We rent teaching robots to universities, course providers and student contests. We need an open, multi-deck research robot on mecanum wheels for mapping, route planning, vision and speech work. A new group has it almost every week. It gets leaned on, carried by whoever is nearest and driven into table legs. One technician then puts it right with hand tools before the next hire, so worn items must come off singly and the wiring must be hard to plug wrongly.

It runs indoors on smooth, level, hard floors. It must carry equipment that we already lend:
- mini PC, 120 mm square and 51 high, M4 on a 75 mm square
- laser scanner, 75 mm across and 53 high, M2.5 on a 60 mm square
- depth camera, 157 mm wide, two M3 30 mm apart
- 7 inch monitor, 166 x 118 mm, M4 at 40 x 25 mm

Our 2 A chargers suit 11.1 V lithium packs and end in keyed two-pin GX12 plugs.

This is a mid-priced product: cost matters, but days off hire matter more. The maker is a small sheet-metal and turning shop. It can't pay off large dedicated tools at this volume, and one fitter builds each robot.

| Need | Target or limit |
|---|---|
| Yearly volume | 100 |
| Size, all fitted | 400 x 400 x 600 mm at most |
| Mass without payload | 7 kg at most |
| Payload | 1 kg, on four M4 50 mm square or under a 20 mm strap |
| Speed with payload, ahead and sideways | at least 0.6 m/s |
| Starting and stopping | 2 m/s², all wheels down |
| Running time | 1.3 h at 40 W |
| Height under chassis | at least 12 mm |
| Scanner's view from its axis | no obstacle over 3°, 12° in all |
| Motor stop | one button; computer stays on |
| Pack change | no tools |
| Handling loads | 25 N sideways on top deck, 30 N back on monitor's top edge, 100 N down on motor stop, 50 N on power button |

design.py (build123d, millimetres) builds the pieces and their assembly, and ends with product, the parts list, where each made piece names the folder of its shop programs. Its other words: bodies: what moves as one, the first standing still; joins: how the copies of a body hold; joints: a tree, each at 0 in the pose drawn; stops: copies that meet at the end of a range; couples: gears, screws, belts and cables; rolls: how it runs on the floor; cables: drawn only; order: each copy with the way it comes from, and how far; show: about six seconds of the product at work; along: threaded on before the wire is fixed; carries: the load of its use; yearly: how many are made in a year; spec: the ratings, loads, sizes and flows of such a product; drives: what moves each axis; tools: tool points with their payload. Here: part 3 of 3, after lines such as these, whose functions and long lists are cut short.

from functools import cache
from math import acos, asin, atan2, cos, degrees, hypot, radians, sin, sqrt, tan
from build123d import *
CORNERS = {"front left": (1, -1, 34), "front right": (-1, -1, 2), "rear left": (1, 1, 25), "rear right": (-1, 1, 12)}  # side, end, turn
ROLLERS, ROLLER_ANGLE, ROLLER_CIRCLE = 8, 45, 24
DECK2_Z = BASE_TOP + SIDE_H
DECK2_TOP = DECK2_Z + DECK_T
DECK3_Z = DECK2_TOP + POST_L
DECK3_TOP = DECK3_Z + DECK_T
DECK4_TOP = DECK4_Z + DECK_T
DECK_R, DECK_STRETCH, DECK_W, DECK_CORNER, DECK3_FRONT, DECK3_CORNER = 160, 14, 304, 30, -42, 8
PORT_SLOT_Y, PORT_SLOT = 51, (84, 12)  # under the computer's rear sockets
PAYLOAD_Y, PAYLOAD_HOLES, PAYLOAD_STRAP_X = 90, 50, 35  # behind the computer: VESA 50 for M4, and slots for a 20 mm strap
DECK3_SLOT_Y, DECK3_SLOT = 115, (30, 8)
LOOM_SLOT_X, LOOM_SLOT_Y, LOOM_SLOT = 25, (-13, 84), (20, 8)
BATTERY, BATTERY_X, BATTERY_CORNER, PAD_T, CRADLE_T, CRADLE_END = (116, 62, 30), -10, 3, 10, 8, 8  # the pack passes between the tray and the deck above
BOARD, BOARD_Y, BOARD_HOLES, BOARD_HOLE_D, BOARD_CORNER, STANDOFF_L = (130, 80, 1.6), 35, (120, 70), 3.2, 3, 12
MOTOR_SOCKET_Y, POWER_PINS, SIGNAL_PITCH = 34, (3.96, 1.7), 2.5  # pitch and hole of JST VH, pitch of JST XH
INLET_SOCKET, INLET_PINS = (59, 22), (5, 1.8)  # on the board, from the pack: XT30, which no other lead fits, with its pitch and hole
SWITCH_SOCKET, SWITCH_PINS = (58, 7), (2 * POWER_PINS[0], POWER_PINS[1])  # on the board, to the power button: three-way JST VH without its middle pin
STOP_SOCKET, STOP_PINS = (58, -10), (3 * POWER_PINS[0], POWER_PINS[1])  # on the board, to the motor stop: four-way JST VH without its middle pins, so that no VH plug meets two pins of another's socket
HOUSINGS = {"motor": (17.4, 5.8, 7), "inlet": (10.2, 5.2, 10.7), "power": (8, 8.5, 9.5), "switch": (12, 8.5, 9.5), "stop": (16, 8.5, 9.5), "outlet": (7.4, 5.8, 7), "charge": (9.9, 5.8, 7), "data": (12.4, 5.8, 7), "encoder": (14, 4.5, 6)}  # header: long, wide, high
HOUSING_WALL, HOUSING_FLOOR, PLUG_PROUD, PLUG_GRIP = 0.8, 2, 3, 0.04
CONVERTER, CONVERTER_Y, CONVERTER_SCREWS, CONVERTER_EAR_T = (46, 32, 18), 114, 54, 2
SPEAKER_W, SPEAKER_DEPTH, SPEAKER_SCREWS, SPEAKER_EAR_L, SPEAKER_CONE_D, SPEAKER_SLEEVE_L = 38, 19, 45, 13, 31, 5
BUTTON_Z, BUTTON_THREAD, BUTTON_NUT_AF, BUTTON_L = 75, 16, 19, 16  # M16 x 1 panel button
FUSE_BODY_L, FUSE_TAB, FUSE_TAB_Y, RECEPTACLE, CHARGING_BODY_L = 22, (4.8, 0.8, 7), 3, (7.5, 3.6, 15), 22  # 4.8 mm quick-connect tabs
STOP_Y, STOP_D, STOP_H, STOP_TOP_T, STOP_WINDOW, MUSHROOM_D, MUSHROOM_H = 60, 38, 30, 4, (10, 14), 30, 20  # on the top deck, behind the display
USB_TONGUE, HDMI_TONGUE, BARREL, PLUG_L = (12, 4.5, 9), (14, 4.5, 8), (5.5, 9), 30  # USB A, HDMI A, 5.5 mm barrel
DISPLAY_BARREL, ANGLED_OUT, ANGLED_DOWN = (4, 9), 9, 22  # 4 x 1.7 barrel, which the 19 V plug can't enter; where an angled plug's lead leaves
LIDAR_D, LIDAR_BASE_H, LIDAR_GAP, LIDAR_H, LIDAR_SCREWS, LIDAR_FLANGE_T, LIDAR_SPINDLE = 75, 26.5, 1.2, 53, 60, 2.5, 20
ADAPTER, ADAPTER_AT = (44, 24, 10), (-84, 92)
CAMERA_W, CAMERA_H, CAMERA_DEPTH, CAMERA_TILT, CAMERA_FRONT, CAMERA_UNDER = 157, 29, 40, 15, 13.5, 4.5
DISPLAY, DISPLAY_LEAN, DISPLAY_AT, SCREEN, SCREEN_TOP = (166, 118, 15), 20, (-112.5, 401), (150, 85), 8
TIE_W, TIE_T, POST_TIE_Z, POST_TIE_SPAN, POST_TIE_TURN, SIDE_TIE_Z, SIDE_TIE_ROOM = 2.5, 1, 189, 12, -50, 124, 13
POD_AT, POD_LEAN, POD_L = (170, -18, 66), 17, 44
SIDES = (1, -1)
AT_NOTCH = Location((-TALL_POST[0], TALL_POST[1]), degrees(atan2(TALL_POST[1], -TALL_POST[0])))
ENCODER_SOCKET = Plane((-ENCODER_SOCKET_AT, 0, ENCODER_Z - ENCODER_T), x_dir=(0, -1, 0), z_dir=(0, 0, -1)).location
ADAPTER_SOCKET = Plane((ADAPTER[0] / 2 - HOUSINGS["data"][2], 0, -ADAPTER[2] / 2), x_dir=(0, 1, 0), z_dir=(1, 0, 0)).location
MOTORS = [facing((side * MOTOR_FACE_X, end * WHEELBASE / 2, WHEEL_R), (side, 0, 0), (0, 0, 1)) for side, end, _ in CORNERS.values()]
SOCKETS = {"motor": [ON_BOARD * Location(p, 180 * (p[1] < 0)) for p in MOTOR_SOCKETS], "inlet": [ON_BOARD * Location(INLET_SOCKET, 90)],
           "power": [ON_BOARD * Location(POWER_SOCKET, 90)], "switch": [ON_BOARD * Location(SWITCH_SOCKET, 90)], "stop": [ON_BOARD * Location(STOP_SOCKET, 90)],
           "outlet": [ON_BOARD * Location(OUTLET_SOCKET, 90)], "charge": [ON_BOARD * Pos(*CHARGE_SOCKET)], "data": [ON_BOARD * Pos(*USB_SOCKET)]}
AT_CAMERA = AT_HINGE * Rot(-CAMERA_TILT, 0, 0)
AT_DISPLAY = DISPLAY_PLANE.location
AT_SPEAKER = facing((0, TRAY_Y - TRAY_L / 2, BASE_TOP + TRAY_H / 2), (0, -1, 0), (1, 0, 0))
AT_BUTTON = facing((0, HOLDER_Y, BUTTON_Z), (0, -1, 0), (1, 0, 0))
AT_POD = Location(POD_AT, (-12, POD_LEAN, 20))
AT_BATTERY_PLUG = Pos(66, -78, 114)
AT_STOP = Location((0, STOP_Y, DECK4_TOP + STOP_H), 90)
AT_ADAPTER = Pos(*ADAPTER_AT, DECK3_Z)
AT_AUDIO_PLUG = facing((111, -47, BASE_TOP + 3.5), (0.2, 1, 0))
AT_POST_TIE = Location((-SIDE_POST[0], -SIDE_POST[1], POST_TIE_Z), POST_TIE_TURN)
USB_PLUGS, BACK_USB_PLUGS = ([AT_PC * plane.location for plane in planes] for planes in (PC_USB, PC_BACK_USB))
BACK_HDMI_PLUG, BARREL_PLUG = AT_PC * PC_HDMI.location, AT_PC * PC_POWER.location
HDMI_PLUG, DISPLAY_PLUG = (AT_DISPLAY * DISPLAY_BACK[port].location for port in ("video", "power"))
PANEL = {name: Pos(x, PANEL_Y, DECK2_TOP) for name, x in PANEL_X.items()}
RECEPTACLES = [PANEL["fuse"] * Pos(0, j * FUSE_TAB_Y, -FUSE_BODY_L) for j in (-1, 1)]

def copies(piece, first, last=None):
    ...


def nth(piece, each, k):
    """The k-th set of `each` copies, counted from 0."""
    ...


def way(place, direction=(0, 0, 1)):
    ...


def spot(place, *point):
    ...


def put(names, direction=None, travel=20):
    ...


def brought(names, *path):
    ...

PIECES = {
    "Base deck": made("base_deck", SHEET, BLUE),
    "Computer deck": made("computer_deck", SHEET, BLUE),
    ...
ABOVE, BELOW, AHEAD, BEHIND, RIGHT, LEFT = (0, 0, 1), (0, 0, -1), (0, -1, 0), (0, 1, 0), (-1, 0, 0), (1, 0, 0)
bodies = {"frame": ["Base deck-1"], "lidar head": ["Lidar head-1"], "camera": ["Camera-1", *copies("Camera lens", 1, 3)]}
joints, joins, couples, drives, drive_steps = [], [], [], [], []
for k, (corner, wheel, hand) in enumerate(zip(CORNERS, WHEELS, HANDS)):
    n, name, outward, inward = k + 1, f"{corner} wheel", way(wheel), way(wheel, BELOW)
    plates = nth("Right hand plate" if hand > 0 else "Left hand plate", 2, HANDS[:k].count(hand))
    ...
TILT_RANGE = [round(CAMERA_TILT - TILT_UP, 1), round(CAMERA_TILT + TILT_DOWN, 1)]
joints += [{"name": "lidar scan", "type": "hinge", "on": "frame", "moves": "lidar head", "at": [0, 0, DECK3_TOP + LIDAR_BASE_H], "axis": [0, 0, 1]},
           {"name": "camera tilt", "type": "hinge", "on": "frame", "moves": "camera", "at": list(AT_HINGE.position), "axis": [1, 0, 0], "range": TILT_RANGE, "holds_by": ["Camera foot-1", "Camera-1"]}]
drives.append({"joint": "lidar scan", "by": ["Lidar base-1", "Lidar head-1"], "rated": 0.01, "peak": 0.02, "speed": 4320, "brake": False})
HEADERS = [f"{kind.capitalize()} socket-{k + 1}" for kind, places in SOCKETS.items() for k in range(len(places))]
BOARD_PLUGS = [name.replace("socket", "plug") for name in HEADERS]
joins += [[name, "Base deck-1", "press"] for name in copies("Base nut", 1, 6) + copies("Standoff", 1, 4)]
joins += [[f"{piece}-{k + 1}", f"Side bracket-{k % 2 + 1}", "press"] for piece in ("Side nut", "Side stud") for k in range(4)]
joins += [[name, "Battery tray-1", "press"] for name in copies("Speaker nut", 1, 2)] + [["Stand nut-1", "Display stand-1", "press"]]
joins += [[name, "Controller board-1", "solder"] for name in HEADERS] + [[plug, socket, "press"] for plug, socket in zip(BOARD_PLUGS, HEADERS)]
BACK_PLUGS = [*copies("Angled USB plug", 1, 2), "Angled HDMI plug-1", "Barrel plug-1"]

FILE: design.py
joins += [[name, "Computer-1", "press"] for name in copies("USB plug", 1, 2) + BACK_PLUGS] + [[name, "Display-1", "press"] for name in ("HDMI plug-1", "Display plug-1")]
joins += [[f"Encoder plug-{n}", f"Encoder board-{n}", "press"] for n in range(1, 5)] + [[name, "Fuse holder-1", "press"] for name in copies("Fuse receptacle", 1, 2)] + [["Data plug-2", "Lidar adapter-1", "press"]]
EDGINGS = {**dict.fromkeys(copies("Loom edging", 1, 4), "Base"), "Computer edging-1": "Computer", "Lidar edging-1": "Lidar", **dict(zip(copies("Notch edging", 1, 3), ("Computer", "Lidar", "Top")))}
joins += [[name, f"{deck} deck-1", "glue"] for name, deck in EDGINGS.items()]
joins += [[name, "Battery tray-1", "glue"] for name in ["Battery pad-1", *copies("Battery liner", 1, 2)]]
joins += [["Battery cradle-1", "Battery pad-1", "glue"], ["Audio plug-1", "Base deck-1", "rests"],
          ["Battery strap-1", "Battery-1", "tie"],  # it also goes round the base deck, and closes on itself
          ["Post tie-1", "Post-6", "tie"], ["Bracket tie-1", "Side bracket-1", "tie"], ["Adapter tie-1", "Lidar adapter-1", "tie"], ["Adapter tie-1", "Lidar deck-1", "tie"]]

# Every lead is made up with its plugs on the bench. Those that end on an upper deck are plugged into the board through the open back, once that deck is on
LATE_PLUGS = {"battery": "Inlet plug-1", "charge": "Charge plug-1", "stop": "Stop plug-1", "display": "Outlet plug-1"}
FROM_THE_BACK = (0, 0, 20), (0, 170, 0)
order = [
    put("Base deck-1"), put(copies("Base nut", 1, 6), BELOW, 5), put(copies("Standoff", 1, 4), BELOW), put(copies("Skid", 1, 2), BELOW), put(copies("Skid screw", 1, 2), ABOVE), *drive_steps,
    {"group": "tray", "steps": [put("Battery tray-1"), put(copies("Speaker nut", 1, 2), BEHIND, 5), put("Speaker-1", AHEAD), put(copies("Speaker screw", 1, 2), AHEAD, 25)]},
    put("@tray", ABOVE), put(copies("Tray screw", 1, 4), ABOVE, 55), put("Battery pad-1", ABOVE, 50), put("Battery cradle-1", ABOVE, 50), put(copies("Battery liner", 1, 2), ABOVE, 30),
    # To change the pack, the strap is opened on top and stays in its slots; the pack is lifted over the rim by its tab, moved 60 to the robot's right, past the speaker's lead, and drawn out forward
    put("Battery-1", ABOVE, 50), {"put": ["Battery strap-1"], "in_place": "threaded"},
    {"group": "controller", "steps": [put("Controller board-1"), put(HEADERS, ABOVE, 10)]}, put("@controller", ABOVE, 50), put(copies("Board screw", 1, 4), ABOVE),
    put("Converter-1", ABOVE), put(copies("Converter screw", 1, 2), ABOVE, 30),
    {"group": "button", "steps": [put("Button holder-1"), put("Button nut-1", BEHIND, 15), put("Power button-1", AHEAD, 25)]}, put("@button", ABOVE), put(copies("Holder screw", 1, 2), BELOW), put("Audio plug-1", ABOVE),
    put([name for name in BOARD_PLUGS if name not in LATE_PLUGS.values()], ABOVE),
    *[step for k in (1, 2) for step in ({"group": f"side {k}", "steps": [put(f"Side bracket-{k}"), put([f"Side stud-{k}", f"Side stud-{k + 2}"], BELOW, 14), put([f"Side nut-{k}", f"Side nut-{k + 2}"], ABOVE, 5)]}, put(f"@side {k}", ABOVE))],
    put(copies("Side screw", 1, 4), BELOW, 12),
    {"group": "second deck", "steps": [
        put("Computer deck-1"), put(["Computer-1", "Video socket-1"], ABOVE), put(copies("Computer screw", 1, 4), BELOW),
        put("Fuse holder-1", ABOVE, 35), put("Fuse nut-1", BELOW, 35), put(copies("Fuse receptacle", 1, 2), BELOW, 10), put("Charging socket-1", ABOVE, 30), put("Socket nut-1", BELOW, 30),
        put(copies("Post", 1, 4), ABOVE), put(copies("Post screw", 1, 4), BELOW, 12)]},
    put("@second deck", ABOVE, 90), put(copies("Post", 5, 8), ABOVE), brought([LATE_PLUGS["battery"], LATE_PLUGS["charge"]], *FROM_THE_BACK), put(BACK_PLUGS, BEHIND, 12),
    {"group": "third deck", "steps": [put("Lidar deck-1"), put(["Lidar base-1", "Lidar head-1"], ABOVE), put(copies("Lidar screw", 1, 4), ABOVE, 60), put("Lidar adapter-1", BELOW), {"put": ["Adapter tie-1"], "in_place": "tied"},
                                      put("Data plug-2", LEFT, 10)]},
    put("@third deck", ABOVE), put(copies("Post screw", 5, 8), ABOVE), put(copies("Neck washer", 1, 2), ABOVE), put(copies("Front neck", 1, 2) + copies("Rear neck", 1, 2), ABOVE), put(copies("Post", 9, 12), ABOVE),
    {"group": "stop", "steps": [put("Stop housing-1"), put("Switch nut-1", BELOW, 30), put("Motor stop switch-1", ABOVE, 25)]},
    {"group": "fourth deck", "steps": [put("Top deck-1"), put("@stop", ABOVE), put(copies("Stop screw", 1, 2), BELOW)]},
    put("@fourth deck", ABOVE), put(copies("Post screw", 9, 12), ABOVE),
    put(["Camera foot-1", *bodies["camera"]], ABOVE), put(copies("Camera screw", 1, 2), BELOW),
    {"group": "monitor", "steps": [put("Display stand-1"), put("Stand nut-1", ABOVE, 5), put(["Display-1", "Screen-1"], way(AT_DISPLAY)), put(copies("Display screw", 1, 4) + ["HDMI plug-1", "Display plug-1"], way(AT_DISPLAY, BELOW), 12)]},
    put("@monitor", BEHIND, 40), put("Stand screw-1", BELOW), brought(copies("USB plug", 1, 2), (-20, 0, 0), (0, -160, 0)), brought([LATE_PLUGS["stop"], LATE_PLUGS["display"]], *FROM_THE_BACK),
    {"put": list(EDGINGS), "in_place": "wound"},  # bent into the openings once the plugs are through
    put("Volume pod-1", LEFT), {"put": ["Post tie-1", "Bracket tie-1"], "in_place": "tied"}, put("Battery plug-1", ABOVE, 15),
]


def lead(d, colour, start, between, end, first="frame"):
    """A cable between two (point, direction out of the terminal) pairs; on its way it runs along the arcs through its points."""
    points = [Vector(*p) for p in (start[0], *between, end[0])]
    legs = [b - a for a, b in zip(points, points[1:])]
    ways = [Vector(*start[1]), *[a.normalized() * b.length + b.normalized() * a.length for a, b in zip(legs, legs[1:])], -Vector(*end[1])]
    through = [[first if k == 0 else "frame", [round(v, 1) for v in p], [round(v, 3) for v in w.normalized()]] for k, (p, w) in enumerate(zip(points, ways))]
    return {"d": d, "finish": f"{colour} plastic", "through": through}


def outlet(place, *point, direction=ABOVE):
    return spot(place, *point), way(place, direction)


def pin(kind, k, along=0):
    """Where a wire leaves a plug on the board."""
    return outlet(SOCKETS[kind][k], along, 0, HOUSINGS[kind][2] + PLUG_PROUD)


def tail(plug):
    return outlet(plug, 0, 0, PLUG_L)


def hanging(plug):
    """The points under an angled plug, through the slot in the deck."""
    x = plug.position.X
    return [(x, PORT_SLOT_Y, DECK2_Z - 2), (x, PORT_SLOT_Y, DECK2_TOP + 3)]


def heel(plug):
    return outlet(plug, 0, -ANGLED_DOWN, ANGLED_OUT, direction=AHEAD)


def terminal(switch, y):
    return outlet(switch, 4, y, -BUTTON_L - 2.5, direction=LEFT)


def riser(behind, *heights, aside=0):
    """Points in the notches, that far behind the rear right post."""
    return [spot(AT_NOTCH, behind, aside, z) for z in heights]


def tied(along, across, *rises):
    return [spot(AT_POST_TIE, along, across, TIE_W / 2 + rise) for rise in rises]

def motor_wire(k, j):
    """Wire j of the six (motor, ground, A, B, 3.3 V, motor) from an encoder board, through the base, to the same way of its plug."""
    side, end, _ = list(CORNERS.values())[k]
    place = j - 2.5
    row, slot_y, plug_y = -side * end * place, LOOM_SLOT_Y[end > 0], BOARD_Y + end * MOTOR_SOCKET_Y
    x = side * (LOOM_SLOT_X - 1.6 * row)
    under = [(x, -68, 21), (x, -32, 31)] if end < 0 else [(side * (28 - row), 83 + 1.4 * row, 29)]
    start = outlet(MOTORS[k] * ENCODER_SOCKET, -2 * place, 0, HOUSINGS["encoder"][2] + PLUG_PROUD)
    over = [(x, slot_y, 54), (x, slot_y, 66), (x, slot_y, 86), (side * (LOOM_SLOT_X - 2 * row), (slot_y + plug_y) / 2, 95)]
    return lead(1.2, ("red", "black", "yellow", "green", "blue", "white")[j], start, under + over, pin("motor", k, SIGNAL_PITCH * place))


# Rails
#   battery   11.1 V, 10 A: pack, T-plug, 10 A fuse, board, power button; 1.5 mm2 wire, XT30 from the pack and three-way JST VH to the button
#   12 V      9 to 12.6 V after the button: the board's 5 V converter, and three branches
#     converter  8 A fuse on the board, two-way JST VH, 1 mm2 wire: 3 A in use and 7 A at the converter's full output, both at 9 V
#     display    1 A fuse on the board, JST XH, 0.2 mm2 lead: 0.6 A
#     motors     stop switch 10 A, four-way JST VH, 0.75 mm2 wire: 4 x 1.5 A, throttled to keep the pack's current to 8 A. The switch cuts all four drives and leaves the computer on;
#                a diode across it leads braking current back to the pack, and a 15 V suppressor takes it if the power button is off too
#   19 V      3 A at most from the converter, 1.3 A in use: the computer, whose USB sockets give 5 V to lidar, camera and amplifier
#   5 V       0.5 A from the board's converter: the 3.3 V regulator
#   3.3 V     0.2 A: microcontroller, inertial sensor and the four encoders
#   charging  12.6 V 2 A from the charger: GX12 socket, JST XH, 3 A fuse and blocking diode on the board, 10 A fuse, pack. The socket's pins are dead without a charger
# Loads and inputs
#   wheel motors: a DRV8231A each, which holds the drive current to 1.5 A by itself and shuts off on a short or when hot; it reports the current in braking too,
#     which the controller sets by chopping between brake and coast, also once the stop switch is open; encoders: timer inputs; six wires each, JST PH to JST XH
#   lidar: its lead to the adapter, then USB; camera: USB; display: HDMI and 12 V; speaker: the sound module in the pod, on USB; its spare line-in lead lies unplugged; controller: USB
PLUS, MINUS = -POWER_PINS[0] / 2, POWER_PINS[0] / 2
BATTERY_END = BATTERY_X + BATTERY[0] / 2
FUSE_ENDS = [outlet(place, 0, 0, -RECEPTACLE[2], direction=BELOW) for place in RECEPTACLES]
POD_TOP = outlet(AT_POD, 0, 0, POD_L)
SPEAKER_LEAD = [(1, -107, 123), (10, -107, 130), (21, -106, 121), (31, -105, 96), (45, -106, 76), (68, -109, 68), (96, -107, 74), (121, -81, 78), (148, -58, 79), (161, -47, 88), (158, -40, 108), (156, -37, 125), (159, -35, 150),
                (165, -30, 160), (167, -24, 149), (158, -31, 125), (156, -33, 100), (161, -34, 70), (164, -28, 58)]
cables = [
    *[motor_wire(k, j) for k in range(len(CORNERS)) for j in range(6)],
    # battery, T-plug, fuse, board; no lead crosses over the pack
    *[lead(2.6, colour, ((BATTERY_END, AT_BATTERY_PLUG.position.Y + y, 87), LEFT), [], outlet(AT_BATTERY_PLUG, 0, y, -9, direction=BELOW)) for colour, y in (("red", 3.5), ("black", -3.5))],
    lead(2.6, "red", outlet(AT_BATTERY_PLUG, 0, 3.5, 9), [(64, -61, 135), (60, -20, 134), (42, 40, 124), (4, 92, 106), (-18, 120, 98)], FUSE_ENDS[0]),
    lead(2.6, "red", FUSE_ENDS[1], [(-12, 142, 98), (26, 112, 104), (49, 66, 110)], pin("inlet", 0, -INLET_PINS[0] / 2)),
    lead(2.6, "black", outlet(AT_BATTERY_PLUG, 0, -3.5, 9), [(68, -64, 139), (72, 10, 130), (68, 52, 108)], pin("inlet", 0, INLET_PINS[0] / 2)),
    # power button, motor stop switch and charging socket
    lead(3, "red", pin("switch", 0, SWITCH_PINS[0] / 2), [(57, 30, 114), (56, -10, 125), (56, -50, 128), (56, -76, 125), (63, -89, 119), (79, -88, 117), (98, -70, 117), (110, -72, 104), (101, -92, 91), (82, -108, 77), (55, -126, 69), (30, -149, 69.5)], terminal(AT_BUTTON, -3)),
    lead(2.4, "#3a2428", pin("switch", 0, -SWITCH_PINS[0] / 2), [(54, 27, 110), (52, -10, 122), (52, -50, 124), (52, -77, 122), (61, -92, 116), (80, -91, 114.5), (103, -68, 118), (115, -69, 103), (108, -88, 85), (86, -101, 71), (48, -122, 70), (24, -150, 75)], terminal(AT_BUTTON, 3)),
    *[lead(2, "red", pin("stop", 0, j * STOP_PINS[0] / 2), [(45, 33 + 3 * j, 110 - j), (0, 80 + 2 * j, 116), (-52, 132 + 2 * j, 120), *riser(14.95, 140, 150, 375, 385, aside=-1.05 * j), (-57 + j, 135 + j, 403), (-38 + j, 116 + j, 396), (-10 + 2 * j, 98 + 2 * j, 394), (3 * j, 80, 394)],
           terminal(AT_STOP, -3 * j)) for j in SIDES],
    lead(3.2, "#1c2c80", pin("charge", 0), [(55, 66, 118), (68, 14, 112), (73, -28, 116), (83, -42, 118), (100, -30, 104), (103, -10, 82), (101, 30, 74), (92, 74, 76), (66, 114, 94), (22, 138, 110)], outlet(PANEL["charge"], 0, 0, -CHARGING_BODY_L, direction=BELOW)),
    # 12 V to the converter, its 19 V to the computer, and 12 V to the display
    *[lead(2.2, colour, pin("power", 0, y), [(39 + y, 70, 100 - y), (38 + y, 95 + y, 85)], ((CONVERTER[0] / 2, CONVERTER_Y - 10 + y, 75), LEFT)) for colour, y in (("red", PLUS), ("black", MINUS))],
    lead(3.5, "black", ((CONVERTER[0] / 2, CONVERTER_Y + 10, 75), LEFT),
         [(55, 119, 70), (75, 85, 67.5), (77, 20, 67.5), (93, -25, 67.5), (97, -60, 67.5), (97, -98, 67.5), (108, -116, 68), (126, -107, 70), (139, -80, 74), (155, -59, 88), (156, -56, 106), (141, -62, 115), (115, -88, 106),
          (90, -108, 95), (70, -112, 93), (59, -109, 108), (67, -94, 128), (78, -64, 142), (66, -10, 142), (10, 14, 134), (-26, 36, 129), *hanging(BARREL_PLUG)], heel(BARREL_PLUG)),
    lead(2.5, "black", pin("outlet", 0), [(24, 66, 104), (-35, 108, 108), (-64, 137, 114), *riser(17.1, 138, 150, 375, 385), (-60, 132, 407), (-50, 90, 394), (-42, 10, 394), (-40, -25, 420)], tail(DISPLAY_PLUG)),
    # controller, display and camera to the computer
    lead(3.2, "black", pin("data", 0), [(56, -4, 110), (78, -16, 126), (99, -31, 123), (122, -47, 102), (138, -52, 80), (147, -52, 61), (160, -53, 52), (169, -59, 65), (156, -63, 90), (140, -63, 116), (126, -62, 136), (104, -46, 143), (70, 2, 138),
                                        (36, 24, 132), (15, 40, 131), *hanging(BACK_USB_PLUGS[0])], heel(BACK_USB_PLUGS[0])),
    lead(4, "black", heel(BACK_HDMI_PLUG), [*hanging(BACK_HDMI_PLUG)[::-1], (-19, 66, 129), (-44, 104, 126), (-59, 130, 126), *riser(12.1, 142, 152, 372, 384), (-60, 129, 398), (-57, 100, 391), (-56, 70, 386), (-55, 40, 385.5), (-55, 10, 388), (-55, -30, 405)], tail(HDMI_PLUG)),
    lead(3.2, "black", outlet(AT_CAMERA, 22, CAMERA_DEPTH - CAMERA_FRONT, CAMERA_UNDER + 6, direction=BEHIND),
         [(36, -103, 391), (60, -104, 391), (73, -90, 392), (58, -75, 390), (0, -73, 388), (-74, -76, 390), (-91, -92, 392), (-75, -108, 387), (0, -108, 387), (58, -111, 385), (76, -93, 385.5), (58, -70, 385), (0, -58, 385),
          (-42, -20, 385), (-47, 50, 385), (-49, 85, 386), (-52, 108, 390), (-58, 128, 394), *riser(8.5, 383, 372, 246, 234), (-54, 142, 220), (-45, 122, 223), (-50, 80, 233), (-66, 40, 233), (-87, -8, 231), (-100, -25, 220), (-104, -29, 198)], tail(USB_PLUGS[1]), first="camera"),
    # lidar to its adapter, behind the payload's place, and the adapter's lead, hanked at a side post
    lead(3, "black", ((0, LIDAR_D / 2 + 5, DECK3_TOP + 7), BEHIND), [(1, 75, 243), (3, 104, 249), (6, DECK3_SLOT_Y + 0.5, 238), (17, 123, 212), (8, 126, 189), (-16, 126, 179), (-35, 121, 192), (-38, 102, 218)],
         outlet(AT_ADAPTER * ADAPTER_SOCKET, 0, 0, HOUSINGS["data"][2] + PLUG_PROUD)),
    lead(2.8, "black", ((ADAPTER_AT[0] - ADAPTER[0] / 2, ADAPTER_AT[1], DECK3_Z - ADAPTER[2] / 2), RIGHT),
         [(-122, 74, 232), (-114, 0, 232), (-113, -34, 230), (-124, -43, 212), *tied(8, -2, 3, -3), (-145, -43, 170), (-144, -50, 157), (-135, -59, 165), *tied(13, -2, -4, 3), (-122, -51, 214), (-113, -46, 232), (-110, -32, 224),
          *tied(8, 2, 4, -3), (-131, -33, 168), (-126, -41, 155), (-123, -52, 166), *tied(13, 2, -4, 3), (-120, -45, 212), (-108, -40, 223), (-98, -40, 214), (-102, -47, 198)], tail(USB_PLUGS[0])),
    # the speaker's twin lead to the pod, and the pod's two leads, hanked at the left bracket; the pod hangs on these three
    *[lead(1.2, "black", outlet(AT_SPEAKER, a, SPEAKER_W / 2 + SPEAKER_SLEEVE_L, SPEAKER_DEPTH / 2 + a, direction=BEHIND), [(x + a, y - a, z) for x, y, z in SPEAKER_LEAD], outlet(AT_POD, a, -a, 0, direction=BELOW)) for a in (-0.45, 0.45)],
    lead(2.6, "black", POD_TOP, [(179, -9, 122), (168, -13, 134), (159, -18, 127), (159, -19, 114), (164, -17, 90), (165, -27, 78), (161, -37, 90), (160, -33, 125), (163, -36, 153), (169, -27, 164), (170, -17, 153), (159, -24, 125),
                                 (154, -17, 108), (140, -8, 104), (105, 8, 128), (66, 30, 135), (39, 45, 133), *hanging(BACK_USB_PLUGS[1])], heel(BACK_USB_PLUGS[1])),
    lead(1.8, "black", POD_TOP, [(181, -7, 121), (175, -8, 135), (165, -8, 139), (158, -6, 128), (153, -3, 104), (138, 6, 82), (124, 4, 70)], tail(AT_AUDIO_PLUG)),
]

WHEEL_JOINTS = [f"{corner} wheel" for corner in CORNERS]
product = {
    "name": "Four-deck mecanum research robot",
    "yearly": 100,
    "pieces": PIECES,
    "bodies": bodies,
    "joins": joins,
    "joints": joints,
    "stops": [{"joint": "camera tilt", "at": angle, "between": ["Camera-1", "Camera foot-1"]} for angle in TILT_RANGE],
    "couples": couples,
    "drives": drives,
    "rolls": {"along": [0, -1, 0], "wheels": [[name, *nth("Roller", ROLLERS, k)] for k, name in enumerate(WHEEL_JOINTS)]},  # it also runs sideways and turns on the spot
    "tools": [{"on": "Computer deck-1", "at": [0, PAYLOAD_Y, DECK2_TOP], "payload_kg": 1}],
    "carries": [{"on": ["Computer deck-1"], "newtons": 10}],
    "cables": cables,
    "order": order,
    "show": [{"move": {"camera tilt": 20, "lidar scan": 540}, "seconds": 1.5},
             {"move": {"roll": 400, "lidar scan": 1440}, "seconds": 2.5},
             {"move": {"roll": 0, "camera tilt": 0, "lidar scan": 2160}, "seconds": 2}],
    "spec": {"grams": 5500, "size": [None, None, 512], "volts": 11.1, "watts": 40, "run_hours": 1.3,
             "loads": [{"on": "Top deck-1", "newtons": 25, "way": [1, 0, 0], "at": [-DECK_W / 2, 0, DECK4_TOP]},  # knocks; a steady push tips or rolls it first
                       {"on": "Display-1", "newtons": 30, "way": [0, 1, 0], "at": list(spot(AT_DISPLAY, 0, DISPLAY[1] - SCREEN_TOP / 2, 0))},
                       {"on": "Motor stop switch-1", "newtons": 100, "way": [0, 0, -1], "at": list(spot(AT_STOP, 0, 0, MUSHROOM_H))},
                       {"on": "Power button-1", "newtons": 50, "way": [0, 1, 0], "at": list(AT_BUTTON.position)}, *[{"joint": name, "newton_metres": 0.4} for name in WHEEL_JOINTS]]},
}
